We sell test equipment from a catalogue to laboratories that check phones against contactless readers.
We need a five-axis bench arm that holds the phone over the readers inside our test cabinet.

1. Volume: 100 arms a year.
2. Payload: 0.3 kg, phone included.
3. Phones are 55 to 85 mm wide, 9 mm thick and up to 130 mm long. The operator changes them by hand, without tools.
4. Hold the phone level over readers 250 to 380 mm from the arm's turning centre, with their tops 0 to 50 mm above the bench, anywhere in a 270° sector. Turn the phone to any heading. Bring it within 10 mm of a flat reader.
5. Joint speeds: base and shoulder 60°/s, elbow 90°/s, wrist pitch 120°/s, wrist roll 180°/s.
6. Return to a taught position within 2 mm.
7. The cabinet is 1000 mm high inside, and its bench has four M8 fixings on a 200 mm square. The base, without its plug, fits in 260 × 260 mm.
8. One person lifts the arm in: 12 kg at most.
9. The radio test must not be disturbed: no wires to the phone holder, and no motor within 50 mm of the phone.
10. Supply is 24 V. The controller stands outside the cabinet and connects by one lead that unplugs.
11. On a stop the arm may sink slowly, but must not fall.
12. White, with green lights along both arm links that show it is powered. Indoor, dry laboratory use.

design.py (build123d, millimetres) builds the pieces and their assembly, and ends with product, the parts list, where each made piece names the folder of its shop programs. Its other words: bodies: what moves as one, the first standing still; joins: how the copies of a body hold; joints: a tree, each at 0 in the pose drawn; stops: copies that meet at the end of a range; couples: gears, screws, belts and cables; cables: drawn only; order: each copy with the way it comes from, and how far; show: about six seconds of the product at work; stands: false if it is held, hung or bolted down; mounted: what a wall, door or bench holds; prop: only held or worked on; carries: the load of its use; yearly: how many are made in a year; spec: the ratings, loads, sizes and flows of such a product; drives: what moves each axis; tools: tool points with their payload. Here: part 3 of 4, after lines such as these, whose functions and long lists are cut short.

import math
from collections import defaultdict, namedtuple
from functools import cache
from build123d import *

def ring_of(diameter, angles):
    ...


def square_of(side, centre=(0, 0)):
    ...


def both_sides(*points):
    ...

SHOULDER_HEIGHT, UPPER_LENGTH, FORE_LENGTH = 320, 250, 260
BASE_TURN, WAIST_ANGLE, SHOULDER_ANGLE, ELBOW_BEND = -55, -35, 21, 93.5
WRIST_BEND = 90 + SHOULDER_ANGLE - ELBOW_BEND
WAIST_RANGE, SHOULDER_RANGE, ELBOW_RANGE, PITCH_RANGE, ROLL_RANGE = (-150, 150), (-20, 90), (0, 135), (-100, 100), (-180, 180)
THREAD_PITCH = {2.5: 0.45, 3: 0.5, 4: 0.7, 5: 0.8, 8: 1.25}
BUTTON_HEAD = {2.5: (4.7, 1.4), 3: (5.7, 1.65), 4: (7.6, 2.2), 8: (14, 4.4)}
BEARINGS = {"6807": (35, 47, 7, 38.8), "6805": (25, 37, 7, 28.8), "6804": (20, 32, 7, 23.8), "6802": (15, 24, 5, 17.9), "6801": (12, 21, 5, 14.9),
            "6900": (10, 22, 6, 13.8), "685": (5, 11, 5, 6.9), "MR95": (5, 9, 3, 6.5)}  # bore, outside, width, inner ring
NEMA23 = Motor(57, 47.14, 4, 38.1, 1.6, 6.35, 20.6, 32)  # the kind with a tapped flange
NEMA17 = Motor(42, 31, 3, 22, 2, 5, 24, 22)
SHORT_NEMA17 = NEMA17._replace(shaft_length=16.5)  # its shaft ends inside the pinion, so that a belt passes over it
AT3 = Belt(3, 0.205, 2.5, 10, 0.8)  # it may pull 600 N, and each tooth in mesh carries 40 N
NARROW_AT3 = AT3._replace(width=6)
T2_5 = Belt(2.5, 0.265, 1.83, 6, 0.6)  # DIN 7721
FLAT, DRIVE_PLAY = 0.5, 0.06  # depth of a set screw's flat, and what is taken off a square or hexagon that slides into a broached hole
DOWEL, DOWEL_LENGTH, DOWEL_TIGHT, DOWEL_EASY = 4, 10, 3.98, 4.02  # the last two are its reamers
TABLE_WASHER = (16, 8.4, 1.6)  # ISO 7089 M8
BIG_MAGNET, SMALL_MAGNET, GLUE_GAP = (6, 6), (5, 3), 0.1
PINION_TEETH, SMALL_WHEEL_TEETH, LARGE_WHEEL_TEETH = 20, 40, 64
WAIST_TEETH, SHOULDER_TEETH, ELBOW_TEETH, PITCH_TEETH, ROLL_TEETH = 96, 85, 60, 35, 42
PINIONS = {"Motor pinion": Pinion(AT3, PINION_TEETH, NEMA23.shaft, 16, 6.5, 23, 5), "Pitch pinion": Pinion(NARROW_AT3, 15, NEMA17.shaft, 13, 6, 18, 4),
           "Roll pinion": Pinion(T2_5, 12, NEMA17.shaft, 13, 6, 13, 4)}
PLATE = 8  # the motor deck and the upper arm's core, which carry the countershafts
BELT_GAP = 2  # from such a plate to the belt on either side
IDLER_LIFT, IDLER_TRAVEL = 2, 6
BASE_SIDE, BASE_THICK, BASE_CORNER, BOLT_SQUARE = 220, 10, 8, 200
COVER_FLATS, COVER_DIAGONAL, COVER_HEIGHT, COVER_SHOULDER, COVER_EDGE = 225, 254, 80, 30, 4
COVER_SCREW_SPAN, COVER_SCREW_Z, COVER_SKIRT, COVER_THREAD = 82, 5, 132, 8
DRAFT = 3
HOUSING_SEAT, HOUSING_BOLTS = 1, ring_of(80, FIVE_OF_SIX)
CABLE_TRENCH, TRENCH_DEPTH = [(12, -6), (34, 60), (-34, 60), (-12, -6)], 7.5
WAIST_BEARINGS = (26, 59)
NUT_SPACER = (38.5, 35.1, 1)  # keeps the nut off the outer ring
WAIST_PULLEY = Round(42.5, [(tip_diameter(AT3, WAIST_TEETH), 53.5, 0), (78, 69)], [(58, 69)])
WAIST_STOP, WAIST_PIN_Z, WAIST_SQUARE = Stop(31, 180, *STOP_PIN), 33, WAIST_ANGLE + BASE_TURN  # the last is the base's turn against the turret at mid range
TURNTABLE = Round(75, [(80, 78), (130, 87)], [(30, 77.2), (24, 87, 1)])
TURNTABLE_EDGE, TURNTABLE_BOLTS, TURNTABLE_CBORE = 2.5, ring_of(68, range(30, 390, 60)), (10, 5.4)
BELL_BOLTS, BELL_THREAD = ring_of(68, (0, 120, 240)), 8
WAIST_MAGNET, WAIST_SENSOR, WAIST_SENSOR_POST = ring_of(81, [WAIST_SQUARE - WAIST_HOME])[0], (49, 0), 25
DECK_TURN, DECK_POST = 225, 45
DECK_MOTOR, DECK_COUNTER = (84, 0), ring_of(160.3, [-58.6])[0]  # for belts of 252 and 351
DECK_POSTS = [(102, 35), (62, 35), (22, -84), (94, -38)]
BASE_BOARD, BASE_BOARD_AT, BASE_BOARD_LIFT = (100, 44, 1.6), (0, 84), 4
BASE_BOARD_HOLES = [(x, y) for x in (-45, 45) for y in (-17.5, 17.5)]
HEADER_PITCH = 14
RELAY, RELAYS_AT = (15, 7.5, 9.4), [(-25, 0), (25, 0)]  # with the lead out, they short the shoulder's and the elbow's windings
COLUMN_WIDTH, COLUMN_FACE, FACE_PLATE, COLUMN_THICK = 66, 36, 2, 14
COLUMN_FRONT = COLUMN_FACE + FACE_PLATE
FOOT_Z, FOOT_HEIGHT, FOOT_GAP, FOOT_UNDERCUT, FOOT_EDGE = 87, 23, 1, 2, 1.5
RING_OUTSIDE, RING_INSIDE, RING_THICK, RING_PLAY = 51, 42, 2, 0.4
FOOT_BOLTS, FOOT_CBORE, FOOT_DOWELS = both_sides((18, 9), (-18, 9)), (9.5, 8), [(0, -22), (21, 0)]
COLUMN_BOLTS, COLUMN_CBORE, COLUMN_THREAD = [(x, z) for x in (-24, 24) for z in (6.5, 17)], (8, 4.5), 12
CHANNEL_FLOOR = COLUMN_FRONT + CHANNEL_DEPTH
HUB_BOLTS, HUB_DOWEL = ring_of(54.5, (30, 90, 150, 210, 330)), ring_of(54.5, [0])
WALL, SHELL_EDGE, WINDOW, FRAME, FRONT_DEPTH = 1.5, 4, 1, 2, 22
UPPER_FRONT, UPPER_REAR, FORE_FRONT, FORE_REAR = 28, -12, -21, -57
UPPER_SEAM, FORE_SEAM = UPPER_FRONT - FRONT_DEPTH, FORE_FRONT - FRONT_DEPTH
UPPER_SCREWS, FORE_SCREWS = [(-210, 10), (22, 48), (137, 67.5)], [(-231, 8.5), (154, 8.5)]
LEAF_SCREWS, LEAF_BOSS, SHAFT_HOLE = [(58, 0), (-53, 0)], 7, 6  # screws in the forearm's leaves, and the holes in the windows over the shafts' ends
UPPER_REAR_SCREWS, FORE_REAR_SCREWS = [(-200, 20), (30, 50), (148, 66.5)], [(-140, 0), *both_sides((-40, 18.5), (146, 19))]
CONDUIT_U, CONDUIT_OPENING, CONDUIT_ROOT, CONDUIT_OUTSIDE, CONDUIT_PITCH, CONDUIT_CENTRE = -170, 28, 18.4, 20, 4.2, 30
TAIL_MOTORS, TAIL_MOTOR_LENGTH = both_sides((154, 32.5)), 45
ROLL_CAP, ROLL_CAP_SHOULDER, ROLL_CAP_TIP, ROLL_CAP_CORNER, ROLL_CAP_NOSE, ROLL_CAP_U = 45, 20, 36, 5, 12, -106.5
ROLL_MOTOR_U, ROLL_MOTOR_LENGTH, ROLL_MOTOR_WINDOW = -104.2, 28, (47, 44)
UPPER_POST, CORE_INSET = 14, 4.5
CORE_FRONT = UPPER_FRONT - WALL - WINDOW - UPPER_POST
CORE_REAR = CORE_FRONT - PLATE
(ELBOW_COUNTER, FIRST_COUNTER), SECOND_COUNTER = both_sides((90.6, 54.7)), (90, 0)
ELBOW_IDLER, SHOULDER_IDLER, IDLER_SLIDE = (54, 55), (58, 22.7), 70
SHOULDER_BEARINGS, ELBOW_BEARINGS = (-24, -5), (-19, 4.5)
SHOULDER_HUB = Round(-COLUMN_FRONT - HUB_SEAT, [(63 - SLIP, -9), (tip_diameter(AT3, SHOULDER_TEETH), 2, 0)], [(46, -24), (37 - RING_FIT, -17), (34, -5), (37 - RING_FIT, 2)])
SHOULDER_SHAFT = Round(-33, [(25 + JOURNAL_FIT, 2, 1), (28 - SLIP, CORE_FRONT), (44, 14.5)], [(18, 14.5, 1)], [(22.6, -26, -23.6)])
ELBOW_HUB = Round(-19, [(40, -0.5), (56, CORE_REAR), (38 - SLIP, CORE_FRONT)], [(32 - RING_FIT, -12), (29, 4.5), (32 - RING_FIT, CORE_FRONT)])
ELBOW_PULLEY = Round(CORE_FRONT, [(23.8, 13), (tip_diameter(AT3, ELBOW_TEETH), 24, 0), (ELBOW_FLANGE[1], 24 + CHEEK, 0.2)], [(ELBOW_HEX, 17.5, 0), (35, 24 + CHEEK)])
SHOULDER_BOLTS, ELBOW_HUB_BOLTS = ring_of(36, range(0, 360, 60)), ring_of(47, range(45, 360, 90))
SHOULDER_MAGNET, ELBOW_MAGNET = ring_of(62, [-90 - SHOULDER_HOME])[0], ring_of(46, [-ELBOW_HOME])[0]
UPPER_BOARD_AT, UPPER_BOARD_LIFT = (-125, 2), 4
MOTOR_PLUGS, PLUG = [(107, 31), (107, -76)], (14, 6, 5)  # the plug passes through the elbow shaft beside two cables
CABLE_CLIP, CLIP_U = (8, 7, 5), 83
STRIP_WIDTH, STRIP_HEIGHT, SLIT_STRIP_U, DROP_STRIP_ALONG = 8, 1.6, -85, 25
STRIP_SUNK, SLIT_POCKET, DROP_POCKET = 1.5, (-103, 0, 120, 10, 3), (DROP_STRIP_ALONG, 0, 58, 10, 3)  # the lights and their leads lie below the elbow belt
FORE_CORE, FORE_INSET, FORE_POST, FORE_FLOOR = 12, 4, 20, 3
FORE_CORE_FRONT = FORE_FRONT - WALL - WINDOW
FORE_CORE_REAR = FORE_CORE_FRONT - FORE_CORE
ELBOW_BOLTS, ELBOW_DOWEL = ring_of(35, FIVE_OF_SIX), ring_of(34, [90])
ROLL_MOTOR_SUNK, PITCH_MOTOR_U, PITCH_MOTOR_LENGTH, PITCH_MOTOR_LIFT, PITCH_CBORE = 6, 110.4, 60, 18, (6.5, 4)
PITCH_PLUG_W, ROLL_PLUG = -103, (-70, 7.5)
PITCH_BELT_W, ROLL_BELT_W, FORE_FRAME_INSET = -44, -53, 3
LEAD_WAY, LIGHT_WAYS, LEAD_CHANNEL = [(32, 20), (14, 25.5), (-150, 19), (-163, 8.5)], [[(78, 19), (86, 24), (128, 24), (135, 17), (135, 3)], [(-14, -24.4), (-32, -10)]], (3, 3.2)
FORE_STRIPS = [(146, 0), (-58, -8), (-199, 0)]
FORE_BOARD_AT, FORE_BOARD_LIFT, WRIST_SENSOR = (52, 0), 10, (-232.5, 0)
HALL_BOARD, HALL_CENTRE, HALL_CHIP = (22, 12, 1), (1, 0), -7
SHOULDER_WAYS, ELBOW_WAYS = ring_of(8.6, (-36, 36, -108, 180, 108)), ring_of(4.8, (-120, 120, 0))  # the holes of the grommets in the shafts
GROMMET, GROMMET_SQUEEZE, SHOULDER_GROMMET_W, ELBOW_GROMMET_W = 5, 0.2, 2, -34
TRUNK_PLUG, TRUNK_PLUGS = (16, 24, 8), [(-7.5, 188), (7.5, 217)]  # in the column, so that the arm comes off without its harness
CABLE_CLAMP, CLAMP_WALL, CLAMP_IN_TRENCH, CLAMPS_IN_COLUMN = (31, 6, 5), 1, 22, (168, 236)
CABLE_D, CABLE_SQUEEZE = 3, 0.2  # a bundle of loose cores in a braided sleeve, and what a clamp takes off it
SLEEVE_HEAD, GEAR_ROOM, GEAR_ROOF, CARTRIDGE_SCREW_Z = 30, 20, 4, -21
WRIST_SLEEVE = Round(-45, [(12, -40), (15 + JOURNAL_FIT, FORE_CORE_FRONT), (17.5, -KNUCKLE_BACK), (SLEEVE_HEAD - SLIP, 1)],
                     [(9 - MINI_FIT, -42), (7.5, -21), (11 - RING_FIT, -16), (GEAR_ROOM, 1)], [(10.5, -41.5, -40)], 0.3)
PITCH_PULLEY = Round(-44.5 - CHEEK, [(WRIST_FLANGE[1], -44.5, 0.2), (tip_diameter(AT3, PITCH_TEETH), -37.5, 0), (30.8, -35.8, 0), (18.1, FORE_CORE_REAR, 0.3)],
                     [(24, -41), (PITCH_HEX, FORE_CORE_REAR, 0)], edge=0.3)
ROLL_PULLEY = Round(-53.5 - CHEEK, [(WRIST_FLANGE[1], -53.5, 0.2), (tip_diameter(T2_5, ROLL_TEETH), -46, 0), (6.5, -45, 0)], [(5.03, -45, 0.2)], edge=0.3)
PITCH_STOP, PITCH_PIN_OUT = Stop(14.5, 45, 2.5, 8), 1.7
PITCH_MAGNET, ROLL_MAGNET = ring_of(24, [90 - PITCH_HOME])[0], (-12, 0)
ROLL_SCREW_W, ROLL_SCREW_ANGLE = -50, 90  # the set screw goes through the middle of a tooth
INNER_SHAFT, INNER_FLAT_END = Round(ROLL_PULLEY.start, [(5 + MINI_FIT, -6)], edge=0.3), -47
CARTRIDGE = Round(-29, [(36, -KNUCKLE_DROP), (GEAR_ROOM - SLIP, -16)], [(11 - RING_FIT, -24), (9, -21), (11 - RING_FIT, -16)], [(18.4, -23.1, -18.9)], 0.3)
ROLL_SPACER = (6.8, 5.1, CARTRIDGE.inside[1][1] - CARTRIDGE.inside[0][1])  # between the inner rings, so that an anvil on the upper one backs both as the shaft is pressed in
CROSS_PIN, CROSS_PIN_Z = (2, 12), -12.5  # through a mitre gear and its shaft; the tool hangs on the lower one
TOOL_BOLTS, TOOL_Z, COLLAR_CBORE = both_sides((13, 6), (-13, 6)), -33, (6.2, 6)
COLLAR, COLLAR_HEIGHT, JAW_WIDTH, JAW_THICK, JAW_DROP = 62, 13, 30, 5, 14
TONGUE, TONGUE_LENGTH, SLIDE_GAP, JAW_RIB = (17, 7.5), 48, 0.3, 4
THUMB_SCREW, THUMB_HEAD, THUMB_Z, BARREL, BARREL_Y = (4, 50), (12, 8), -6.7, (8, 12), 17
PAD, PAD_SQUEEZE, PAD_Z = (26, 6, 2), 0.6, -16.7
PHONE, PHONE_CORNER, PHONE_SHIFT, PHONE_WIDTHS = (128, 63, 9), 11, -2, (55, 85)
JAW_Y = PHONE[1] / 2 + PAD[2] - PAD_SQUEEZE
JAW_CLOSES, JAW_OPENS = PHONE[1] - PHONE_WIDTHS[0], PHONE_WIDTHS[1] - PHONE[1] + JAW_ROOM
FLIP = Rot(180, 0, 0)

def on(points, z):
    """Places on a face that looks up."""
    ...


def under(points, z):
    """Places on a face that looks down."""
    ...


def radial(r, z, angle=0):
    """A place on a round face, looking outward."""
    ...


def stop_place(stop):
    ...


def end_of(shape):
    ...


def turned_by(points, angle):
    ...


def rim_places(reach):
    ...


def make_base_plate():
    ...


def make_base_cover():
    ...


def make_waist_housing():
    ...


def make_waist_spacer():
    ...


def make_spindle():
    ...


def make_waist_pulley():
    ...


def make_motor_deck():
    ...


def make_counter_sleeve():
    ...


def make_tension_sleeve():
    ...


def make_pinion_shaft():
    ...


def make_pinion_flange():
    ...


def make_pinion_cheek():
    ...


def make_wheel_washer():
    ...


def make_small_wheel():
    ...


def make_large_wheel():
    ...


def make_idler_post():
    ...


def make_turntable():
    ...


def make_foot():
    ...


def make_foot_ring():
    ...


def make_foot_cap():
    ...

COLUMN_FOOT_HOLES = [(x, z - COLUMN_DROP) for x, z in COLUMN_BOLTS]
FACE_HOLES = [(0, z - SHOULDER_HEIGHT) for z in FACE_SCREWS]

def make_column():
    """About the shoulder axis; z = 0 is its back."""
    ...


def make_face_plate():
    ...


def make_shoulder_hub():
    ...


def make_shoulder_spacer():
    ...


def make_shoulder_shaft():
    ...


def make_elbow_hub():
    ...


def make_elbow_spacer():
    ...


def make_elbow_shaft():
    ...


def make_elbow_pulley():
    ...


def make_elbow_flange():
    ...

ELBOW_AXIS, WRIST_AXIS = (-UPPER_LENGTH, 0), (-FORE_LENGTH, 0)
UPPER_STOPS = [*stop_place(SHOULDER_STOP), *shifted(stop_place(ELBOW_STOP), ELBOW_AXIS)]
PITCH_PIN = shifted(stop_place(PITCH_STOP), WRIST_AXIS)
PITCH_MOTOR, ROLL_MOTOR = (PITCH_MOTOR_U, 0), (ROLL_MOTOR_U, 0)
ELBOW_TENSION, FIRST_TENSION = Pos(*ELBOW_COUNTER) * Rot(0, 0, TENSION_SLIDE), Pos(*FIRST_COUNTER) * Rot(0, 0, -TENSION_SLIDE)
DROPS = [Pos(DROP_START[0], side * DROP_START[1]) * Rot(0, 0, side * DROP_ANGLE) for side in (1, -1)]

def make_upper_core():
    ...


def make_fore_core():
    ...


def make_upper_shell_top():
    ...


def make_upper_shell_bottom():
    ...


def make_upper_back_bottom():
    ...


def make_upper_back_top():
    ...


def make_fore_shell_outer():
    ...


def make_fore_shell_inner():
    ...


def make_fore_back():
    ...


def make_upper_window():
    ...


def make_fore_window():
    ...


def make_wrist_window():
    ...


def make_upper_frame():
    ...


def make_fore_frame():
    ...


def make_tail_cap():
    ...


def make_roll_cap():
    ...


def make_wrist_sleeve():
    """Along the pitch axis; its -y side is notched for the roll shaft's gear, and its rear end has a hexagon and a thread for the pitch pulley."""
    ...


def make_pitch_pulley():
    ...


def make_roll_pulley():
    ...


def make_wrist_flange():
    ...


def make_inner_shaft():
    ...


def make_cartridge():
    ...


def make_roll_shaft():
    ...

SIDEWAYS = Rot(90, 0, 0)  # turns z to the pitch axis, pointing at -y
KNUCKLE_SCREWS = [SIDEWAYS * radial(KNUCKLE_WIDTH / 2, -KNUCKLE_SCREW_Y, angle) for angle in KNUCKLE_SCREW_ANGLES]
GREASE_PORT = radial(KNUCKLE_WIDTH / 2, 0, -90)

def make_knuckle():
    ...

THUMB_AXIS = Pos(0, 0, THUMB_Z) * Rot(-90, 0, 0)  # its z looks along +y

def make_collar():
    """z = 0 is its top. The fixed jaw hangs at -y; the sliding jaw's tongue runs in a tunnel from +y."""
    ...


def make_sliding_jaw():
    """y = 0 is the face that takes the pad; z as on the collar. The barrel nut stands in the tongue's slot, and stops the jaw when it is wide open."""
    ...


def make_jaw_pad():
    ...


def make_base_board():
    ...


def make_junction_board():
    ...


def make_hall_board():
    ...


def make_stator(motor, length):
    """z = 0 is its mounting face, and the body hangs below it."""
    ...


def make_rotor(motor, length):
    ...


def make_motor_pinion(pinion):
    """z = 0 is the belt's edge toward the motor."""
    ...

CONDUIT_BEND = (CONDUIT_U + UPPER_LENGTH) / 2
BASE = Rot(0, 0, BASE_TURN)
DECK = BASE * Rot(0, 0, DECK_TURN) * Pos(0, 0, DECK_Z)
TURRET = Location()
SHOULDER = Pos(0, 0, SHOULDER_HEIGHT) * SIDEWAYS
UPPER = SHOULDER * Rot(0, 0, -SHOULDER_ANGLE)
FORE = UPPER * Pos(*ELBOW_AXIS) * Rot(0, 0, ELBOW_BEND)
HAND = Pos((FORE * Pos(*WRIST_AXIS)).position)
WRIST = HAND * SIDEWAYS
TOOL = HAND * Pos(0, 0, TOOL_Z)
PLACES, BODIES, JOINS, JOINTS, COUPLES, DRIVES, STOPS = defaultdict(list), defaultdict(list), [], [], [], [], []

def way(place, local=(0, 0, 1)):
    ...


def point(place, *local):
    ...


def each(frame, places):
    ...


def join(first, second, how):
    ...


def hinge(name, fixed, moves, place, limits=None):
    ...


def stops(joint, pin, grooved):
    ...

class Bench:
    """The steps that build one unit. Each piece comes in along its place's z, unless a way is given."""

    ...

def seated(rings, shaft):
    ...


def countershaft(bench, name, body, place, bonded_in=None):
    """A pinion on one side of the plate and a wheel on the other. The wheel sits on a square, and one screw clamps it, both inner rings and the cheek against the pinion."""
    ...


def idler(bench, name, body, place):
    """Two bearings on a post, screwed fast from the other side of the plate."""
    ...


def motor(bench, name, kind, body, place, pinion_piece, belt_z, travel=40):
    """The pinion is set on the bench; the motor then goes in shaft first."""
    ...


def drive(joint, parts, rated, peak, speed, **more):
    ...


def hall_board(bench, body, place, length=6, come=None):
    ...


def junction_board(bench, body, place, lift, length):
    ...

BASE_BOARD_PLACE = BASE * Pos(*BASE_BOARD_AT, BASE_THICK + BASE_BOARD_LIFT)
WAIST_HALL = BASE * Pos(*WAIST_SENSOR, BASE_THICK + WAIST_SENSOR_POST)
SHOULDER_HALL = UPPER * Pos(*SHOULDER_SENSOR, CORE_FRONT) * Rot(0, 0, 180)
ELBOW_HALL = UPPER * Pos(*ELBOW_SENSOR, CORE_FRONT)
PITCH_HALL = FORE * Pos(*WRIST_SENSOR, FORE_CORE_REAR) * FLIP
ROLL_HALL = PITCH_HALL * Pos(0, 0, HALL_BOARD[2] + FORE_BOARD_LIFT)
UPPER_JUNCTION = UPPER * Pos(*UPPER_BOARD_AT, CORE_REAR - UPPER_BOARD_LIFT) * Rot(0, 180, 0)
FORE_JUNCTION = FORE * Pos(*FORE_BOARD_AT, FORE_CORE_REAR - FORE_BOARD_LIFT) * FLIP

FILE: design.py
def build_base(bench):
    down = [0, 0, -1]
    bench.glue("Cable clamp", "base", BASE * Pos(0, CLAMP_IN_TRENCH, BASE_THICK - TRENCH_DEPTH), bench.put("Base plate", "base", BASE))
    waist, spindle_unit = Bench("waist bearing"), Bench("spindle")
    housing = waist.put("Waist housing", "base", BASE)
    rings = waist.bearings("6807", BASE, WAIST_BEARINGS, "base", "turret", housing, "Waist spacer")
    pin = waist.press("Dowel 5x12", "base", BASE * Pos(*stop_place(WAIST_STOP)[0], WAIST_PIN_Z), housing)
    spindle = spindle_unit.put("Spindle", "turret", TURRET)
    seated(rings, spindle)
    spindle_unit.liner("Waist liner", "turret", TURRET, spindle)
    pulley = spindle_unit.put("Waist pulley", "turret", TURRET, come=down, travel=60)
    spindle_unit.screw("ISO10642", 4, 12, "turret", *on(BELL_BOLTS, TURNTABLE.start))
    spindle_unit.glue("Magnet 6x6", "turret", Pos(*WAIST_MAGNET, WAIST_PULLEY.start + BIG_MAGNET[1]) * FLIP, pulley)
    stops("waist", pin, pulley)
    waist.take(spindle_unit, [0, 0, 1], 60)
    waist.put("Spacer 38.5x1", "turret", Pos(0, 0, WAIST_BEARINGS[0]) * FLIP)
    waist.lock("KM7", "turret", Pos(0, 0, WAIST_BEARINGS[0] - NUT_SPACER[2]) * FLIP)
    bench.take(waist, [0, 0, 1], 20)
    bench.screw("ISO10642", 5, 16, "base", *each(BASE, under(HOUSING_BOLTS, 0)))
    bench.put("Post M2.5x25", "base", BASE * Pos(*WAIST_SENSOR, BASE_THICK), travel=70)
    hall_board(bench, "base", WAIST_HALL, come=way(BASE, (1, 0, 0)))

    deck = Bench("waist drive")
    plate = deck.put("Motor deck", "base", DECK)
    shaft, wheel_copy = countershaft(deck, "waist countershaft", "base", DECK * Pos(*DECK_COUNTER, PLATE) * FLIP, plate)
    parts = motor(deck, "waist", "Waist motor", "base", DECK * Pos(*DECK_MOTOR), "Motor pinion", PLATE + BELT_GAP)
    deck.screw("ISO7380", 4, 12, "base", *each(DECK, on(square_of(NEMA23.bolts, DECK_MOTOR), PLATE)))
    bench.put("Post M4x45", "base", *each(DECK, on(DECK_POSTS, -DECK_POST)))
    bench.take(deck, [0, 0, 1], 70)
    bench.screw("ISO7380", 4, 16, "base", *each(DECK, on(DECK_POSTS, PLATE)))
    bench.belt("Waist belt", "base", DECK * Pos(0, 0, -BELT_GAP - AT3.width), "waist countershaft", "waist", [shaft, pulley])
    bench.belt("Waist motor belt", "base", DECK * Pos(0, 0, PLATE + BELT_GAP), "waist rotor", "waist countershaft", [parts[2], wheel_copy])
    drive("waist", parts, 3, 4.4, 60)

    main = Bench("base board")
    main_board = main.put("Base board", "base", BASE_BOARD_PLACE)
    join(main_board, main.put("D socket", "base", BASE_BOARD_PLACE * Pos(0, BASE_BOARD[1] / 2 + 1, BASE_BOARD[2])), "solder")
    for relay in main.put("Relay", "base", *each(BASE_BOARD_PLACE, on(RELAYS_AT, BASE_BOARD[2]))):
        join(relay, main_board, "solder")
    bench.put("Spacer 6x4", "base", *each(BASE_BOARD_PLACE, on(BASE_BOARD_HOLES, -BASE_BOARD_LIFT)))
    bench.take(main, [0, 0, 1], 70)
    bench.screw("ISO7380", 3, 12, "base", *each(BASE_BOARD_PLACE, on(BASE_BOARD_HOLES, BASE_BOARD[2])))


def close_base(bench):
    bench.put("Base cover", "base", BASE, travel=SHOULDER_HEIGHT + COLUMN_WIDTH)
    for place in rim_places(COVER_FLATS / 2 - (COVER_SCREW_Z - BUTTON_HEAD[3][0] / 2) * math.tan(math.radians(DRAFT))):
        bench.screw("ISO7380", 3, 8, "base", BASE * place)
    bench.put("Washer M8", "base", *each(BASE, on(square_of(BOLT_SQUARE), BASE_THICK)))
    return bench.put("Bench bolt", "base", *each(BASE, on(square_of(BOLT_SQUARE), BASE_THICK + TABLE_WASHER[2])))


def build_column(bench):
    top, foot_place = end_of(TURNTABLE), Pos(0, 0, FOOT_Z)
    table = bench.put("Turntable", "turret", TURRET)
    bench.screw("ISO4762", 5, 12, "turret", *on(TURNTABLE_BOLTS, top - TURNTABLE_CBORE[1]))
    for dowel in bench.put("Dowel 4x10", "turret", *on(FOOT_DOWELS, top - DOWEL_LENGTH / 2)):
        join(dowel, table, "press")
    foot = bench.put("Foot", "turret", foot_place)
    bench.screw("ISO4762", 5, 25, "turret", *each(foot_place, on(FOOT_BOLTS, FOOT_HEIGHT - FOOT_CBORE[1])))
    for piece in ("Foot ring", "Foot cap"):
        bench.glue(piece, "turret", foot_place * Pos(0, 0, FOOT_HEIGHT - RING_THICK), foot)
    column = SHOULDER * Pos(0, 0, -COLUMN_FRONT - COLUMN_THICK)
    post = bench.put("Column", "turret", column, come=[0, 1, 0])
    bench.screw("ISO4762", 4, 20, "turret", *each(column, under(COLUMN_FOOT_HOLES, COLUMN_CBORE[1])))
    for z in CLAMPS_IN_COLUMN:
        bench.glue("Cable clamp", "turret", Pos(0, CHANNEL_FLOOR, z) * SIDEWAYS, post, 15)
    for x, z in TRUNK_PLUGS:
        bench.glue("Trunk plug", "turret", Pos(x, CHANNEL_FLOOR, z) * SIDEWAYS, post, 15)
    return each(column, under(HUB_BOLTS, COLUMN_CBORE[1]))


def close_column(bench):
    """After the arm's cables are laid in and plugged."""
    bench.put("Face plate", "turret", SHOULDER * Pos(0, 0, -COLUMN_FRONT), come=[-1, 0, 0], travel=COLUMN_WIDTH + 4)
    bench.screw("ISO7380", 4, 8, "turret", *each(SHOULDER, on(FACE_HOLES, -COLUMN_FACE)))


def build_upper_arm(bench):
    body, back = "upper arm", way(UPPER, (0, 0, -1))
    core = bench.put("Upper core", body, UPPER * Pos(0, 0, CORE_REAR))
    shoulder_pin = bench.press("Dowel 5x12", body, UPPER * Pos(*UPPER_STOPS[0], CORE_FRONT) * FLIP, core)
    elbow_pin = bench.press("Dowel 5x12", body, UPPER * Pos(*UPPER_STOPS[1], CORE_REAR), core)
    elbow_shaft, elbow_wheel = countershaft(bench, "elbow countershaft", body, UPPER * ELBOW_TENSION * Pos(0, 0, CORE_REAR))
    first_shaft, first_wheel = countershaft(bench, "first countershaft", body, UPPER * FIRST_TENSION * Pos(0, 0, CORE_REAR))
    second_shaft, second_wheel = countershaft(bench, "second countershaft", body, UPPER * Pos(*SECOND_COUNTER, CORE_FRONT) * FLIP, core)
    motors = {}
    for name, centre in zip(("elbow", "shoulder"), TAIL_MOTORS):
        motors[name] = motor(bench, name, "Tail motor", body, UPPER * Pos(*centre, CORE_FRONT) * FLIP, "Motor pinion", PLATE + BELT_GAP)
        bench.screw("ISO7380", 4, 12, body, *each(UPPER, under(square_of(NEMA23.bolts, centre), CORE_REAR)))
    drive("shoulder", motors["shoulder"], 8, 12, 60)
    drive("elbow", motors["elbow"], 4, 6.5, 90)

    shaft = bench.put("Shoulder shaft", body, UPPER, travel=50)
    liner = bench.liner("Shoulder liner", body, UPPER, shaft)
    join(bench.put("Shoulder grommet", body, UPPER * Pos(0, 0, SHOULDER_GROMMET_W), travel=15), liner, "press")
    bench.screw("ISO10642", 3, 10, body, *each(UPPER, on(SHOULDER_BOLTS, end_of(SHOULDER_SHAFT))))
    unit = Bench("shoulder hub")
    hub = unit.put("Shoulder hub", "turret", SHOULDER)
    seated(unit.bearings("6805", SHOULDER, SHOULDER_BEARINGS, "turret", body, hub, "Shoulder spacer"), shaft)
    stops("shoulder", shoulder_pin, hub)
    unit.glue("Magnet 6x6", "turret", SHOULDER * Pos(*SHOULDER_MAGNET, end_of(SHOULDER_HUB) - BIG_MAGNET[1]), hub)
    join(unit.put("Dowel 4x10", "turret", *each(SHOULDER, under(HUB_DOWEL, SHOULDER_HUB.start + DOWEL_LENGTH / 2))), hub, "press")
    bench.take(unit, back, 45)
    bench.lock("KM5", body, UPPER * Pos(0, 0, SHOULDER_BEARINGS[0]) * FLIP)

    elbow = UPPER * Pos(*ELBOW_AXIS)
    elbow_hub = bench.put("Elbow hub", body, elbow, come=back)
    bench.screw("ISO4762", 3, 10, body, *each(elbow, under(ELBOW_HUB_BOLTS, ELBOW_HUB.outside[0][1])))
    rings = bench.bearings("6804", elbow, ELBOW_BEARINGS, body, "forearm", elbow_hub, "Elbow spacer")

    idler(bench, "elbow idler", body, UPPER * Pos(*ELBOW_IDLER, CORE_FRONT))
    idler(bench, "shoulder idler", body, UPPER * Pos(*SHOULDER_IDLER, CORE_REAR) * FLIP)

    rear_plane, front_plane = UPPER * Pos(0, 0, CORE_REAR - BELT_GAP - AT3.width), UPPER * Pos(0, 0, CORE_FRONT + BELT_GAP)
    bench.belt("Shoulder belt", body, rear_plane, "second countershaft", "shoulder", [second_shaft, hub], "shoulder idler")
    bench.belt("Shoulder middle belt", body, front_plane, "first countershaft", "second countershaft", [first_shaft, second_wheel])
    bench.belt("Shoulder motor belt", body, rear_plane, "shoulder rotor", "first countershaft", [motors["shoulder"][2], first_wheel])
    bench.belt("Elbow motor belt", body, rear_plane, "elbow rotor", "elbow countershaft", [motors["elbow"][2], elbow_wheel])

    hall_board(bench, body, SHOULDER_HALL)
    hall_board(bench, body, ELBOW_HALL)
    junction_board(bench, body, UPPER_JUNCTION, UPPER_BOARD_LIFT, 12)
    bench.glue("LED strip 75", body, UPPER * Pos(SLIT_STRIP_U, 0, CORE_FRONT - STRIP_SUNK), core)
    for place in DROPS:
        bench.glue("LED strip 50", body, UPPER * place * Pos(DROP_STRIP_ALONG, 0, CORE_FRONT - STRIP_SUNK), core)
    for u, v in MOTOR_PLUGS:
        bench.glue("Motor plug", body, UPPER * Pos(u, v, CORE_FRONT), core)
    bench.glue("Cable clip", body, UPPER * Pos(CLIP_U, MOTOR_PLUGS[0][1], CORE_FRONT), core)  # between the elbow belt and the middle one
    bench.put("Post M3x14", body, *each(UPPER, on(both_sides(*UPPER_SCREWS), CORE_FRONT)))
    bench.put("Post M3x14", body, *each(UPPER, under(both_sides(*UPPER_REAR_SCREWS), CORE_REAR)))
    bench.put("Upper frame", body, UPPER * Pos(0, 0, UPPER_SEAM - FRAME), come=back, travel=55)
    return rings, elbow_shaft, elbow_pin, [parts[0] for parts in motors.values()]


def pinned_gear(bench, piece, body, frame, shaft, rings):
    seated(rings, shaft)
    gear = bench.put(piece, body, frame)
    join(bench.press("Dowel 2x12", body, frame * radial(-CROSS_PIN[1] / 2, CROSS_PIN_Z), shaft, travel=15), gear, "press")
    return gear

def build_hand(bench):
    """The inner shaft is pressed into the front bearing while the rear seat is empty, so that a tube anvil backs its inner ring.
    The rear bearing goes on last, under a ram that bears on both its rings, with shaft and sleeve on a stepped anvil."""
    sleeve = bench.put("Wrist sleeve", "hand", WRIST)
    front = bench.bearing("685", WRIST * Pos(0, 0, WRIST_SLEEVE.inside[1][1]), "hand", "inner shaft", sleeve)
    inner = Bench("inner shaft")
    shaft = inner.put("Inner shaft", "inner shaft", WRIST)
    gears = [pinned_gear(inner, "Driving mitre gear", "inner shaft", WRIST, shaft, [front])]
    bench.take(inner, way(WRIST), 60)
    seated([bench.bearing("MR95", WRIST * Pos(0, 0, WRIST_SLEEVE.start), "hand", "inner shaft", sleeve, back=True)], shaft)
    bench.put("Knuckle", "hand", HAND, come=way(WRIST))
    for place in KNUCKLE_SCREWS:
        bench.screw("ISO7380", 3, 8, "hand", HAND * place)
    bench.screw("ISO7380", 3, 6, "hand", HAND * GREASE_PORT)

    roll = Bench("roll cartridge")
    cartridge = roll.put("Cartridge", "hand", HAND)
    rings = roll.bearings("685", HAND, (CARTRIDGE.start, CARTRIDGE.inside[1][1]), "hand", "tool", cartridge, "Spacer 6.8x3", CARTRIDGE.inside[0][1])
    gears.append(pinned_gear(roll, "Driven mitre gear", "tool", HAND, roll.put("Roll shaft", "tool", HAND, come=[0, 0, -1]), rings))
    bench.take(roll, [0, 0, -1], 30)
    bench.screw("ISO4026", 4, 10, "hand", HAND * radial(CARTRIDGE.grooves[0][0] / 2 + 10, CARTRIDGE_SCREW_Z, 90))
    hinge("inner shaft", "hand", "inner shaft", WRIST)
    COUPLES.append({"follows": "inner shaft", "drive": "roll", "ratio": -1, "between": gears})
    return sleeve


def flanged_pulley(bench, piece, body, place, shape, magnet, face):
    unit = Bench(piece.lower())
    pulley = unit.put(piece, body, place)
    unit.glue("Magnet 5x3", body, place * Pos(*magnet, face - SMALL_MAGNET[1]), pulley)
    unit.glue("Wrist flange", body, place * Pos(0, 0, shape.outside[0][1]) * FLIP, pulley)
    bench.take(unit, way(place, (0, 0, -1)), 30)
    return pulley


def build_forearm(bench):
    body, front, back = "forearm", way(FORE), way(FORE, (0, 0, -1))
    core = bench.put("Fore core", body, FORE * Pos(0, 0, FORE_CORE_REAR))
    wrist = FORE * Pos(*WRIST_AXIS)
    width = BEARINGS["6802"][2]
    rings = bench.bearings("6802", wrist, (FORE_CORE_REAR, FORE_CORE_FRONT - width), body, "hand", core, "Spacer 17.5x2", FORE_CORE_REAR + width)
    pin = bench.press("Dowel 2.5x8", body, FORE * Pos(*PITCH_PIN[0], FORE_CORE_REAR - PITCH_PIN_OUT), core, come=back, travel=10)
    join(bench.put("Dowel 4x10", body, *each(FORE, under(ELBOW_DOWEL, FORE_CORE_REAR + DOWEL_LENGTH))), core, "press")
    shaft = bench.put("Elbow shaft", body, FORE, come=back, travel=70)
    liner = bench.liner("Elbow liner", body, FORE, shaft)
    join(bench.put("Elbow grommet", body, FORE * Pos(0, 0, ELBOW_GROMMET_W), come=back, travel=10), liner, "press")
    bench.screw("ISO10642", 3, 10, body, *each(FORE, under(ELBOW_BOLTS, FORE_CORE_REAR)))

    roll_face, pitch_face = FORE_CORE_FRONT - ROLL_MOTOR_SUNK, FORE_CORE_REAR - PITCH_MOTOR_LIFT
    roll = motor(bench, "roll", "Roll motor", body, FORE * Pos(*ROLL_MOTOR, roll_face) * FLIP, "Roll pinion", roll_face - ROLL_BELT_W - T2_5.width)
    bench.screw("ISO7380", 3, 10, body, *each(FORE, under(square_of(NEMA17.bolts, ROLL_MOTOR), FORE_CORE_REAR)))
    bench.put("Spacer 6x18", body, *each(FORE, under(square_of(NEMA17.bolts, PITCH_MOTOR), FORE_CORE_REAR)))
    pitch = motor(bench, "pitch", "Pitch motor", body, FORE * Pos(*PITCH_MOTOR, pitch_face), "Pitch pinion", PITCH_BELT_W - pitch_face)
    bench.screw("ISO4762", 3, 30, body, *each(FORE, on(square_of(NEMA17.bolts, PITCH_MOTOR), FORE_CORE_FRONT - PITCH_CBORE[1])))
    drive("pitch", pitch, 0.8, 1.2, 120)
    drive("roll", roll, 0.3, 0.5, 180, **{"with": "pitch"})
    for piece, centre in zip(("LED strip 25", "LED strip 25", "LED strip 50"), FORE_STRIPS):
        bench.glue(piece, body, FORE * Pos(*centre, FORE_CORE_REAR + FORE_FLOOR), core, 15)
    bench.glue("Motor plug", body, FORE * Pos(*ROLL_PLUG, FORE_CORE_REAR + FORE_FLOOR), core, 15)
    bench.glue("Motor plug", body, FORE * Pos(PITCH_MOTOR_U - NEMA17.side / 2, 0, PITCH_PLUG_W) * Rot(0, -90, 0), pitch[0])

    hand = Bench("hand")
    seated(rings, build_hand(hand))
    bench.take(hand, front, 45)
    pitch_pulley = flanged_pulley(bench, "Pitch pulley", "hand", WRIST, PITCH_PULLEY, PITCH_MAGNET, PITCH_PULLEY.outside[2][1])
    bench.put("Wrist nut", "hand", WRIST * Pos(0, 0, PITCH_PULLEY.inside[0][1]) * FLIP)
    stops("pitch", pin, pitch_pulley)
    roll_pulley = flanged_pulley(bench, "Roll pulley", "inner shaft", WRIST * Rot(0, 0, -ROLL_SCREW_ANGLE), ROLL_PULLEY, ROLL_MAGNET, ROLL_PULLEY.outside[1][1])
    bench.screw("ISO4026", 3, 10, "inner shaft", WRIST * radial(INNER_SHAFT.outside[0][0] / 2 - FLAT + 10, ROLL_SCREW_W))
    bench.belt("Pitch belt", body, FORE * Pos(0, 0, PITCH_BELT_W), "pitch rotor", "pitch", [pitch[2], pitch_pulley])
    bench.belt("Roll belt", body, FORE * Pos(0, 0, ROLL_BELT_W), "roll rotor", "inner shaft", [roll[2], roll_pulley])
    bench.put("Hall board", body, PITCH_HALL)
    bench.put(f"Spacer 5x{FORE_BOARD_LIFT}", body, PITCH_HALL * Pos(0, 0, HALL_BOARD[2]))
    hall_board(bench, body, ROLL_HALL, 20)
    junction_board(bench, body, FORE_JUNCTION, FORE_BOARD_LIFT, 16)
    bench.put("Post M3x20", body, *each(FORE, under(FORE_REAR_SCREWS, FORE_CORE_REAR)))
    for piece in ("Fore window", "Wrist window"):
        bench.put(piece, body, FORE * Pos(0, 0, FORE_CORE_FRONT), come=way(FORE, (0, -1, 0)), travel=80)
    for piece, side in (("Fore shell outer", 1), ("Fore shell inner", -1)):
        bench.put(piece, body, FORE * Pos(0, 0, FORE_SEAM), come=way(FORE, (0, side, 0)), travel=70)
    bench.screw("ISO7380", 3, 8, body, *each(FORE, on(both_sides(*FORE_SCREWS), FORE_FRONT)))
    bench.screw("ISO7380", 3, 6, body, *each(FORE, on(LEAF_SCREWS, FORE_CORE_FRONT + WINDOW)))
    bench.glue("Roll cap", body, FORE * Pos(ROLL_CAP_U, 0, roll_face + ROLL_MOTOR_LENGTH), roll[0])
    return shaft


def close_forearm(bench):
    """The back stays off until the elbow shaft has been pressed home by its flange and the cables are plugged."""
    frame = bench.put("Fore frame", "forearm", FORE * Pos(0, 0, FORE_SEAM - FRAME), come=way(FORE, (0, 0, -1)), travel=70)
    join(frame, bench.put("Fore back", "forearm", FORE * Pos(0, 0, FORE_SEAM - FRAME) * FLIP, travel=70), "glue")
    bench.screw("ISO7380", 3, 6, "forearm", *each(FORE, under(FORE_REAR_SCREWS, FORE_REAR)))


def build_clamp(bench):
    """The phone is pushed in lengthwise over the lips, and the thumb screw draws the jaw up to it."""
    clamp, slider, down, outward = Bench("clamp"), Bench("sliding jaw"), [0, 0, -1], way(TOOL, (0, 1, 0))
    collar = clamp.put("Collar", "tool", TOOL)
    clamp.glue("Jaw pad", "tool", TOOL * Pos(0, -JAW_Y, PAD_Z) * Rot(-90, 0, 0), collar)
    jaw = slider.put("Sliding jaw", "jaw", TOOL * Pos(0, JAW_Y, 0))
    slider.glue("Jaw pad", "jaw", TOOL * Pos(0, JAW_Y, PAD_Z) * SIDEWAYS, jaw)
    clamp.take(slider, outward, 60)
    nut = clamp.put("Barrel nut", "tool", TOOL * Pos(0, BARREL_Y, THUMB_Z), travel=15)
    head, pitch = JAW_Y + JAW_THICK + JAW_RIB, THREAD_PITCH[THUMB_SCREW[0]]
    screw = clamp.put("Thumb screw", "jaw screw", TOOL * THUMB_AXIS * Pos(0, 0, head), travel=THUMB_SCREW[1] + 2)
    at, way_out = point(TOOL, 0, BARREL_Y, THUMB_Z), BARREL_Y + BARREL[0] / 2 + THUMB_SCREW[1] - head
    JOINTS.append({"name": "jaw screw", "type": "screw", "on": "tool", "moves": "jaw screw", "at": at, "axis": outward, "pitch": pitch,
                   "range": [0, 360 * math.ceil(way_out / pitch)], "comes_out": True})
    # The jaw is drawn closed on the phone, and its range runs from there to its stop; without a phone it also closes to the narrowest one
    JOINTS.append({"name": "jaw", "type": "slide", "on": "tool", "moves": "jaw", "at": at, "axis": outward, "range": [0, JAW_OPENS],
                   "after": {"jaw screw": 360 * math.ceil(JAW_OPENS / pitch)}, "holds_by": [screw, jaw]})
    STOPS.append({"joint": "jaw", "at": JAW_OPENS, "between": [jaw, nut]})
    bench.take(clamp, down, 20)
    bench.screw("ISO4762", 3, 10, "tool", *each(TOOL, under(TOOL_BOLTS, COLLAR_CBORE[1] - COLLAR_HEIGHT)))
    bench.put("Phone", "tool", TOOL * Pos(PHONE_SHIFT, 0, -COLLAR_HEIGHT), come=way(TOOL, (-1, 0, 0)), travel=PHONE[0])


def build_robot():
    bench, arm, forearm = Bench(), Bench("upper arm"), Bench("forearm")
    build_base(bench)
    hub_screws = build_column(bench)
    bolts = close_base(bench)
    rings, pinion, pin, stators = build_upper_arm(arm)
    bench.take(arm, way(UPPER), 60)
    bench.screw("ISO4762", 4, 16, "turret", *hub_screws)
    close_column(bench)
    for piece, side in (("Upper back top", 1), ("Upper back bottom", -1)):
        bench.put(piece, "upper arm", UPPER * Pos(0, 0, UPPER_SEAM - FRAME) * FLIP, come=way(UPPER, (0, side, 0)), travel=94)
    bench.screw("ISO7380", 3, 6, "upper arm", *each(UPPER, under(both_sides(*UPPER_REAR_SCREWS), UPPER_REAR)))
    seated(rings, build_forearm(forearm))
    bench.take(forearm, way(UPPER, (0, 0, -1)), 60)
    unit = Bench("elbow pulley")
    pulley = unit.put("Elbow pulley", "forearm", FORE)
    unit.glue("Magnet 6x6", "forearm", FORE * Pos(*ELBOW_MAGNET, ELBOW_PULLEY.outside[0][1] + BIG_MAGNET[1]) * FLIP, pulley)
    unit.glue("Elbow flange", "forearm", FORE * Pos(0, 0, ELBOW_PULLEY.outside[1][1]), pulley)
    bench.take(unit, way(UPPER), 30)
    bench.lock("KM3", "forearm", FORE * Pos(0, 0, ELBOW_PULLEY.inside[0][1]))
    stops("elbow", pin, pulley)
    bench.belt("Elbow belt", "upper arm", UPPER * Pos(0, 0, CORE_FRONT + BELT_GAP), "elbow countershaft", "elbow", [pinion, pulley], "elbow idler")
    close_forearm(bench)
    window = bench.put("Upper window", "upper arm", UPPER * Pos(0, 0, CORE_FRONT + UPPER_POST), travel=45)
    for piece in ("Upper shell top", "Upper shell bottom"):
        bench.put(piece, "upper arm", UPPER * Pos(0, 0, UPPER_SEAM), travel=60)
    bench.screw("ISO7380", 3, 8, "upper arm", *each(UPPER, on(both_sides(*UPPER_SCREWS), UPPER_FRONT)))
    join(bench.put("Conduit", "upper arm", UPPER * Pos(CONDUIT_U - CONDUIT_BEND, 0, CONDUIT_CENTRE)), window, "snap")
    for centre, stator in zip(TAIL_MOTORS, stators):
        bench.glue("Tail cap", "upper arm", UPPER * Pos(*centre, CORE_FRONT + TAIL_MOTOR_LENGTH), stator)
    build_clamp(bench)
    return bench.steps, bolts


def from_pose(limits, angle):
    return [limit - angle for limit in limits]


hinge("waist", "base", "turret", TURRET, from_pose(WAIST_RANGE, WAIST_ANGLE))
hinge("shoulder", "turret", "upper arm", SHOULDER * FLIP, from_pose(SHOULDER_RANGE, SHOULDER_ANGLE))
hinge("elbow", "upper arm", "forearm", FORE, from_pose(ELBOW_RANGE, ELBOW_BEND))
hinge("pitch", "forearm", "hand", WRIST, from_pose(PITCH_RANGE, WRIST_BEND))
hinge("roll", "hand", "tool", HAND, from_pose(ROLL_RANGE, 0))
ORDER, TABLE_BOLTS = build_robot()


# ================================================================ harness
LEAD_D, CORE_D, TWIN_D, BEND = 1.6, 1.2, 0.9, 3.4  # diameters, and the bend radius in diameters
WAIST_BUNDLE, WAIST_BOW, COLUMN_BOW = 13, 18.6, 5  # the ring of five cables at the spindle's ends and at its middle, and their slack in the column


def cable(diameter, finish, *legs):
    """Legs are (body, frame, corners); each corner is rounded, by its fourth number if it has one."""
    corners = [(body, Vector(point(frame, *p[:3])), p[3] if len(p) > 3 else BEND * diameter) for body, frame, points in legs for p in points]
    runs = [(b[1] - a[1]).normalized() for a, b in zip(corners, corners[1:])]
    through = [(*corners[0][:2], runs[0])]
    for (body, at, radius), before, after in zip(corners[1:], runs, runs[1:]):
        reach = radius * math.tan(math.radians(before.get_angle(after)) / 2)
        through += [(body, at - before * reach, before), (body, at + after * reach, after)]
    through.append((*corners[-1][:2], runs[-1]))
    return {"d": diameter, "finish": finish, "through": [[body, [round(c, 2) for c in at], [round(c, 4) for c in run]] for body, at, run in through]}


def trunk(k, plug_z, ring_angle, column_x, layer, hole, *onward):
    """Cable k of five, in two lengths: from the base board through the waist to its plug in the column, and from there through the shoulder and onward.
    In each hollow shaft it lies untwisted at the middle of that axis's range."""
    plug_x, plug_y, lying = k * HEADER_PITCH, BASE_BOARD_AT[1] - BASE_BOARD[1] / 2, CABLE_CLAMP[2] / 2
    z, y, joint = BASE_THICK - TRENCH_DEPTH + lying, CHANNEL_FLOOR - lying, TRUNK_PLUGS[column_x > 0][1]
    foot, head = ring_of(WAIST_BUNDLE, [ring_angle, ring_angle + WAIST_SQUARE])
    bow, tunnel_z = ring_of(WAIST_BOW, [ring_angle + WAIST_ANGLE / 2])[0], FOOT_Z + (8 if head[1] > 0 else 13)
    tunnel_x, (top_x, top_z) = column_x - 2.2 * (column_x > 0), turned_by([SHOULDER_WAYS[hole]], -sum(SHOULDER_RANGE) / 2)[0]
    return [cable(CABLE_D, GREY, ("base", BASE, [(plug_x, plug_y + 1, plug_z), (plug_x, 56.5, plug_z), (0.6 * plug_x, 44, z), (*foot, z), (*bow, 50)]),
                  ("turret", TURRET, [(*head, tunnel_z), (tunnel_x, y - 1, tunnel_z), (column_x, y - COLUMN_BOW, 126), (column_x, y, 158), (column_x, y, joint - TRUNK_PLUG[1] / 2)])),
            cable(CABLE_D, GREY, ("turret", TURRET, [(column_x, y, joint + TRUNK_PLUG[1] / 2), (column_x, y, 243), (column_x, y - layer, 262), (top_x, y - layer, 295), (top_x, y - layer, SHOULDER_HEIGHT + top_z)]),
                  ("upper arm", UPPER, [(*SHOULDER_WAYS[hole], SHOULDER_GROMMET_W - 4), (*SHOULDER_WAYS[hole], 21)]), *onward)]


def behind_core(v):
    return [(-46, v - 17, 21), (-78, v - 17, -4)]


def through_conduit(v):
    top, radius = CONDUIT_CENTRE + CONDUIT_BEND, CONDUIT_BEND - 1
    return [(CONDUIT_U, v, -4), (CONDUIT_U, v, top, radius), (-UPPER_LENGTH, v, top, radius)]


def out_of_elbow(hole, w):
    return [(*ELBOW_WAYS[hole], ELBOW_GROMMET_W + GROMMET + 4), (*ELBOW_WAYS[hole], w)]


def motor_leads(side, start):
    """The four coloured leads of a tail motor: from its plug, up the motor's corner and along its side."""
    way_out = [*start, (127.5, 56.5 * side, 21), (127, 57 * side, 33), (119.5, 49 * side, 38), (118.5, 33 * side, 45), (TAIL_MOTORS[0][0] - NEMA23.side / 2, 30 * side, 46)]
    return [cable(CORE_D, colour + " plastic", ("upper arm", UPPER, [(u + (k - 1.5) * 0.9 * (0 < n < len(way_out) - 1), v, w + (k - 1.5) * 1.2) for n, (u, v, w) in enumerate(way_out)]))
            for k, colour in enumerate(("#e0d040", "#30a050", "#e07820", "#204070"))]


def lead(body, frame, *corners):
    return cable(LEAD_D, "black plastic", (body, frame, corners))


def twin(body, frame, *corners):
    """The red and the black core of a light's lead, side by side."""
    def beside(k, shift):
        (u0, v0, _), (u1, v1, _) = corners[max(k - 1, 0)], corners[min(k + 1, len(corners) - 1)]
        return tuple(Vector(corners[k]) + Vector(v0 - v1, u1 - u0).normalized() * shift)
    return [cable(TWIN_D, colour + " plastic", (body, frame, [beside(k, shift) for k in range(len(corners))])) for colour, shift in (("red", 0.5), ("black", -0.5))]


def along_forearm(side, w):
    """In a channel of the forearm's core, past the roll motor's side, to the pocket at the wrist."""
    return [(u, side * v, w) for u, v in ((14, 25.5), (-72, 22.1), (-84, 22.4), (-121, 22.2), (-131, 19.9), (-150, 19), (-163, 8.5))]


def wrist_sensor(side, w):
    return lead("forearm", FORE, (37, 9 * side, -48), (29.5, 9 * side, -48), (29.5, 20 * side, -48), (29.5, 20 * side, IN_CHANNEL), *along_forearm(side, IN_CHANNEL),
                (-200, 8 * side, IN_CHANNEL), (-202, 7 * side, w), (-213, 0, w), (-220.5, 0, w))


GREY, MOTOR_PLUG_Z, SIGNAL_PLUG_Z, ON_CORE, IN_POCKET, IN_CHANNEL = "grey plastic", 18.5, 17, CORE_FRONT + 0.6, CORE_FRONT - STRIP_SUNK + 0.7, FORE_CORE_FRONT - 2.2
PITCH_PLUG_U, IN_PLUG = PITCH_MOTOR_U - NEMA17.side / 2 - PLUG[2] / 2, CORE_FRONT + PLUG[2] / 2
CABLES = [
    cable(CABLE_D, GREY, ("base", BASE, [(-49, 84, MOTOR_PLUG_Z), (-64, 84, MOTOR_PLUG_Z), (-64, 20, MOTOR_PLUG_Z)]), ("base", DECK, [(74, -48, -35), (74, -NEMA23.side / 2, -35)])),  # waist motor
    *trunk(-2, MOTOR_PLUG_Z, 162, 6, 5.5, 0, ("upper arm", UPPER, [(40, -37, 21), (74, -76, IN_PLUG), (100, -76, IN_PLUG)])),  # shoulder motor
    *trunk(2, MOTOR_PLUG_Z, 18, 9.2, 2.8, 1, ("upper arm", UPPER, [(40, 17, 21), (74, 31, IN_PLUG), (100, 31, IN_PLUG)])),  # elbow motor
    *trunk(-1, MOTOR_PLUG_Z, 234, -10, 5.5, 2, ("upper arm", UPPER, [*behind_core(-3.3), (-142, -20.3, -4), *through_conduit(-3.3)]),
           ("forearm", FORE, [*out_of_elbow(0, -52), (PITCH_PLUG_U, 0, -52), (PITCH_PLUG_U, 0, PITCH_PLUG_W + PLUG[0] / 2)])),  # pitch motor
    *trunk(0, MOTOR_PLUG_Z, 90, 12.4, 0, 3, ("upper arm", UPPER, [*behind_core(0), (-141, -17, -4), *through_conduit(0)]),
           ("forearm", FORE, [*out_of_elbow(1, -47), (-24, 2, -47), (-44, ROLL_PLUG[1], -29), (ROLL_PLUG[0] + PLUG[0] / 2, ROLL_PLUG[1], -30)])),  # roll motor
    cable(CABLE_D, GREY, ("forearm", FORE, [(ROLL_PLUG[0] - PLUG[0] / 2, ROLL_PLUG[1], -29), (ROLL_MOTOR_U + NEMA17.side / 2, ROLL_PLUG[1], -27.5)])),  # its own lead
    *trunk(1, SIGNAL_PLUG_Z, 306, -6.5, 2.8, 4, ("upper arm", UPPER, [*behind_core(3.3), (-100, 2, -3), (-110, 2, -3)])),  # signals to the upper arm
    cable(CABLE_D, GREY, ("upper arm", UPPER, [(-140, 2, -3), *through_conduit(3.3)]), ("forearm", FORE, [*out_of_elbow(2, -48), (37, 0, -48)])),  # signals to the forearm
    *motor_leads(1, [(114, 31, IN_PLUG), (120.5, 31, 15), (120, 50, 20)]),
    *motor_leads(-1, [(114, -76, IN_PLUG), (121, -76, 15), (121, -63, 20)]),
    lead("base", BASE, (61, 0, 37.5), (69, 0, 37.5), (69, 40, 17), (60, 84, 17), (49, 84, 17)),  # waist sensor
    lead("upper arm", UPPER, (-19, -31, 14), (-34, -31, 14), (-48, -24.5, 14), (-62, -24.5, 1.5), (-84, -24.5, 1.5), (-95, -7, 1), (-104, -7, -3), (-110, -7, -3)),  # shoulder sensor
    lead("upper arm", UPPER, (-199, 0, 14), (-186, 0, 14), (-186, 7, -7), (-160, 23, -7), (-100, 23, -5), (-100, 11, -3), (-110, 11, -3)),  # elbow sensor
    *twin("upper arm", UPPER, (-140, 11, -3), (-164, 7, -3), (-164, 3, IN_POCKET), (-122.5, 2.5, IN_POCKET)),  # lights along the slit
    *twin("upper arm", UPPER, (-47.5, -2, IN_POCKET), (-42, -4, 12.6), (-26, -14, ON_CORE), (-12, -23.4, ON_CORE), (16, -23.4, ON_CORE), (26, -18, 12.4), (30, -17, IN_POCKET)),  # lights in the tail
    *twin("upper arm", UPPER, (31, -15, IN_POCKET), (28, -9, 12.6), (26, 0, ON_CORE), (28, 9, 12.6), (31, 15, IN_POCKET)),
    wrist_sensor(1, -38),  # pitch sensor
    wrist_sensor(-1, -49),  # roll sensor
    *twin("forearm", FORE, (67, 9, -48), (73, 9, -48), (73, 18, -48), (74, 18, IN_CHANNEL), *[(u, v, IN_CHANNEL) for u, v in LIGHT_WAYS[0][1:-1]], (135, 4, IN_CHANNEL), (134, 1, -31.5)),  # lights at the forearm's rear
    *twin("forearm", FORE, (67, -9, -48), (73, -9, -48), (73, -18, -48), (72, -18, -31), (42, -19, -31), (34, -19.4, -24.2), (14, -25.5, -24.2), (-14, -24.4, -24.2), (-34, -8.5, -24.2), (-45.5, -8, -31.5)),  # lights below the elbow
    *twin("forearm", FORE, (-70.5, -8, -31.5), (-74, -8, -31.5), (-81.8, -11, -24.2), (-81.8, -22.4, -24.2), *along_forearm(-1, -24.2)[3:], (-168, -2, -31.4), (-174, 0, -31.5)),  # lights at the wrist
]

# With the covers off, a slack belt lifts over its wheels; the pitch belt passes over its pinion in a window of the core. Two go round a joint:
# the waist belt is changed with the column and turntable off, and the shoulder belt with the arm unplugged and off its column.
# The shoulder belt is tensioned by its idler, the elbow and middle belts by their sleeves, the waist belt by its deck, and the others by their motors.
# At the drives' peaks the last belts pull 296 N (shoulder, 8 teeth in mesh), 227 N (elbow, 11), 96 N (waist, 7), 72 N (pitch, 7) and 30 N (roll, 5).
ROLLER = -BEARINGS["6801"][1]
BELTS = {"Waist belt": ("10 AT3/351", AT3, (0, 0, WAIST_TEETH), (*DECK_COUNTER, PINION_TEETH)),
         "Waist motor belt": ("10 AT3/252", AT3, (*DECK_COUNTER, SMALL_WHEEL_TEETH), (*DECK_MOTOR, PINION_TEETH)),
         "Shoulder belt": ("10 AT3/351", AT3, (0, 0, SHOULDER_TEETH), (*SECOND_COUNTER, PINION_TEETH), (*SHOULDER_IDLER, ROLLER)),
         "Shoulder middle belt": ("10 AT3/201", AT3, (*SECOND_COUNTER, SMALL_WHEEL_TEETH), (*FIRST_COUNTER, PINION_TEETH)),
         "Shoulder motor belt": ("10 AT3/267", AT3, (*FIRST_COUNTER, LARGE_WHEEL_TEETH), (*TAIL_MOTORS[1], PINION_TEETH)),
         "Elbow motor belt": ("10 AT3/267", AT3, (*ELBOW_COUNTER, LARGE_WHEEL_TEETH), (*TAIL_MOTORS[0], PINION_TEETH)),
         "Elbow belt": ("10 AT3/816", AT3, (*ELBOW_AXIS, ELBOW_TEETH), (*ELBOW_COUNTER, PINION_TEETH), (*ELBOW_IDLER, ROLLER)),
         "Pitch belt": ("6 AT3/816", NARROW_AT3, (*WRIST_AXIS, PITCH_TEETH), (*PITCH_MOTOR, PINIONS["Pitch pinion"].teeth)),
         "Roll belt": ("6 T2.5/380", T2_5, (*WRIST_AXIS, ROLL_TEETH), (*ROLL_MOTOR, PINIONS["Roll pinion"].teeth))}
# A turning stepper gives 0.7 of its holding torque, and a belt or gear pair passes 0.95. That is 4.9 Nm at the waist (9.6 to 1), 18 at the shoulder (27.2 to 1),
# 6.7 at the elbow (9.6 to 1), 1.24 at the pitch (2.33 to 1) and 0.51 at the roll (3.5 to 1).
MOTORS = {"Waist motor": (NEMA23, 41, "NEMA 23 stepper motor 57x41, 0.8 Nm, 24 V 2 A", 480), "Tail motor": (NEMA23, TAIL_MOTOR_LENGTH, "NEMA 23 stepper motor 57x45, 1.1 Nm, 24 V 2 A", 560),
          "Pitch motor": (SHORT_NEMA17, PITCH_MOTOR_LENGTH, "NEMA 17 stepper motor 42x60, 0.8 Nm, 24 V 1.5 A", 490), "Roll motor": (NEMA17, ROLL_MOTOR_LENGTH, "NEMA 17 stepper motor 42x28, 0.23 Nm, 24 V 0.8 A", 170)}
POSTS = {"Post M2.5x25": (2.5, WAIST_SENSOR_POST), "Post M3x14": (3, UPPER_POST), "Post M3x20": (3, FORE_POST), "Post M4x45": (4, DECK_POST)}
SPACERS = {"Spacer 5x4": (5, 2.7, UPPER_BOARD_LIFT), "Spacer 5x10": (5, 2.7, FORE_BOARD_LIFT), "Spacer 6x4": (6, 3.2, BASE_BOARD_LIFT), "Spacer 6x18": (6, 3.2, PITCH_MOTOR_LIFT)}
SHIMS = {"Spacer 6.8x3": ROLL_SPACER, "Spacer 12.5x2": (12.5, 10.1, 2), "Spacer 14.5x2": (14.5, 12.1, IDLER_LIFT), "Spacer 17.5x2": (17.5, 15.1, 2), "Spacer 38.5x1": NUT_SPACER}


def copies(piece, shape):
    return [place * shape for place in PLACES[piece]]


if __name__ == "__main__":
    assembly = Compound(children=[
        *copies("Base plate", make_base_plate()),  # Base plate
        *copies("Base cover", make_base_cover()),  # Base cover
        *copies("Waist housing", make_waist_housing()),  # Waist housing
        *copies("Waist spacer", make_waist_spacer()),  # Waist spacer
        *copies("Spindle", make_spindle()),  # Spindle
        *copies("Waist pulley", make_waist_pulley()),  # Waist pulley
        *copies("Motor deck", make_motor_deck()),  # Motor deck
        *copies("Counter sleeve", make_counter_sleeve()),  # Counter sleeve
        *copies("Tension sleeve", make_tension_sleeve()),  # Tension sleeve
        *copies("Pinion shaft", make_pinion_shaft()),  # Pinion shaft
        *copies("Pinion flange", make_pinion_flange()),  # Pinion flange
        *copies("Pinion cheek", make_pinion_cheek()),  # Pinion cheek
        *copies("Wheel washer", make_wheel_washer()),  # Wheel washer
        *copies("Small wheel", make_small_wheel()),  # Small wheel
        *copies("Large wheel", make_large_wheel()),  # Large wheel
        *copies("Idler post", make_idler_post()),  # Idler post
        *copies("Turntable", make_turntable()),  # Turntable
        *copies("Foot", make_foot()),  # Foot
        *copies("Foot ring", make_foot_ring()),  # Foot ring
        *copies("Foot cap", make_foot_cap()),  # Foot cap
        *copies("Column", make_column()),  # Column
        *copies("Face plate", make_face_plate()),  # Face plate
        *copies("Shoulder hub", make_shoulder_hub()),  # Shoulder hub
        *copies("Shoulder spacer", make_shoulder_spacer()),  # Shoulder spacer
        *copies("Shoulder shaft", make_shoulder_shaft()),  # Shoulder shaft
        *copies("Upper core", make_upper_core()),  # Upper core
        *copies("Elbow hub", make_elbow_hub()),  # Elbow hub
        *copies("Elbow spacer", make_elbow_spacer()),  # Elbow spacer
        *copies("Elbow shaft", make_elbow_shaft()),  # Elbow shaft
        *copies("Elbow pulley", make_elbow_pulley()),  # Elbow pulley
        *copies("Elbow flange", make_elbow_flange()),  # Elbow flange
        *copies("Upper shell top", make_upper_shell_top()),  # Upper shell top
        *copies("Upper shell bottom", make_upper_shell_bottom()),  # Upper shell bottom
        *copies("Upper back top", make_upper_back_top()),  # Upper back top
        *copies("Upper back bottom", make_upper_back_bottom()),  # Upper back bottom
        *copies("Upper window", make_upper_window()),  # Upper window
        *copies("Upper frame", make_upper_frame()),  # Upper frame
        *copies("Tail cap", make_tail_cap()),  # Tail cap
        *copies("Fore core", make_fore_core()),  # Fore core
        *copies("Fore shell outer", make_fore_shell_outer()),  # Fore shell outer
        *copies("Fore shell inner", make_fore_shell_inner()),  # Fore shell inner
        *copies("Fore back", make_fore_back()),  # Fore back
        *copies("Fore window", make_fore_window()),  # Fore window
        *copies("Wrist window", make_wrist_window()),  # Wrist window
        *copies("Fore frame", make_fore_frame()),  # Fore frame
        *copies("Roll cap", make_roll_cap()),  # Roll cap
        *copies("Wrist sleeve", make_wrist_sleeve()),  # Wrist sleeve
        *copies("Pitch pulley", make_pitch_pulley()),  # Pitch pulley
        *copies("Roll pulley", make_roll_pulley()),  # Roll pulley
        *copies("Wrist flange", make_wrist_flange()),  # Wrist flange
        *copies("Inner shaft", make_inner_shaft()),  # Inner shaft
        *copies("Knuckle", make_knuckle()),  # Knuckle
        *copies("Cartridge", make_cartridge()),  # Cartridge
        *copies("Roll shaft", make_roll_shaft()),  # Roll shaft
        *copies("Collar", make_collar()),  # Collar
        *copies("Sliding jaw", make_sliding_jaw()),  # Sliding jaw
        *copies("Jaw pad", make_jaw_pad()),  # Jaw pad
        *copies("Base board", make_base_board()),  # Base board
        *copies("Junction board", make_junction_board()),  # Junction board
        *copies("Hall board", make_hall_board()),  # Hall board

        *copies("Waist motor stator", make_stator(*MOTORS["Waist motor"][:2])),  # Waist motor stator
        *copies("Waist motor rotor", make_rotor(*MOTORS["Waist motor"][:2])),  # Waist motor rotor
        *copies("Tail motor stator", make_stator(*MOTORS["Tail motor"][:2])),  # Tail motor stator
        *copies("Tail motor rotor", make_rotor(*MOTORS["Tail motor"][:2])),  # Tail motor rotor
        *copies("Pitch motor stator", make_stator(*MOTORS["Pitch motor"][:2])),  # Pitch motor stator
        *copies("Pitch motor rotor", make_rotor(*MOTORS["Pitch motor"][:2])),  # Pitch motor rotor
        *copies("Roll motor stator", make_stator(*MOTORS["Roll motor"][:2])),  # Roll motor stator
        *copies("Roll motor rotor", make_rotor(*MOTORS["Roll motor"][:2])),  # Roll motor rotor
        *copies("Motor pinion", make_motor_pinion(PINIONS["Motor pinion"])),  # Motor pinion
        *copies("Pitch pinion", make_motor_pinion(PINIONS["Pitch pinion"])),  # Pitch pinion
        *copies("Roll pinion", make_motor_pinion(PINIONS["Roll pinion"])),  # Roll pinion
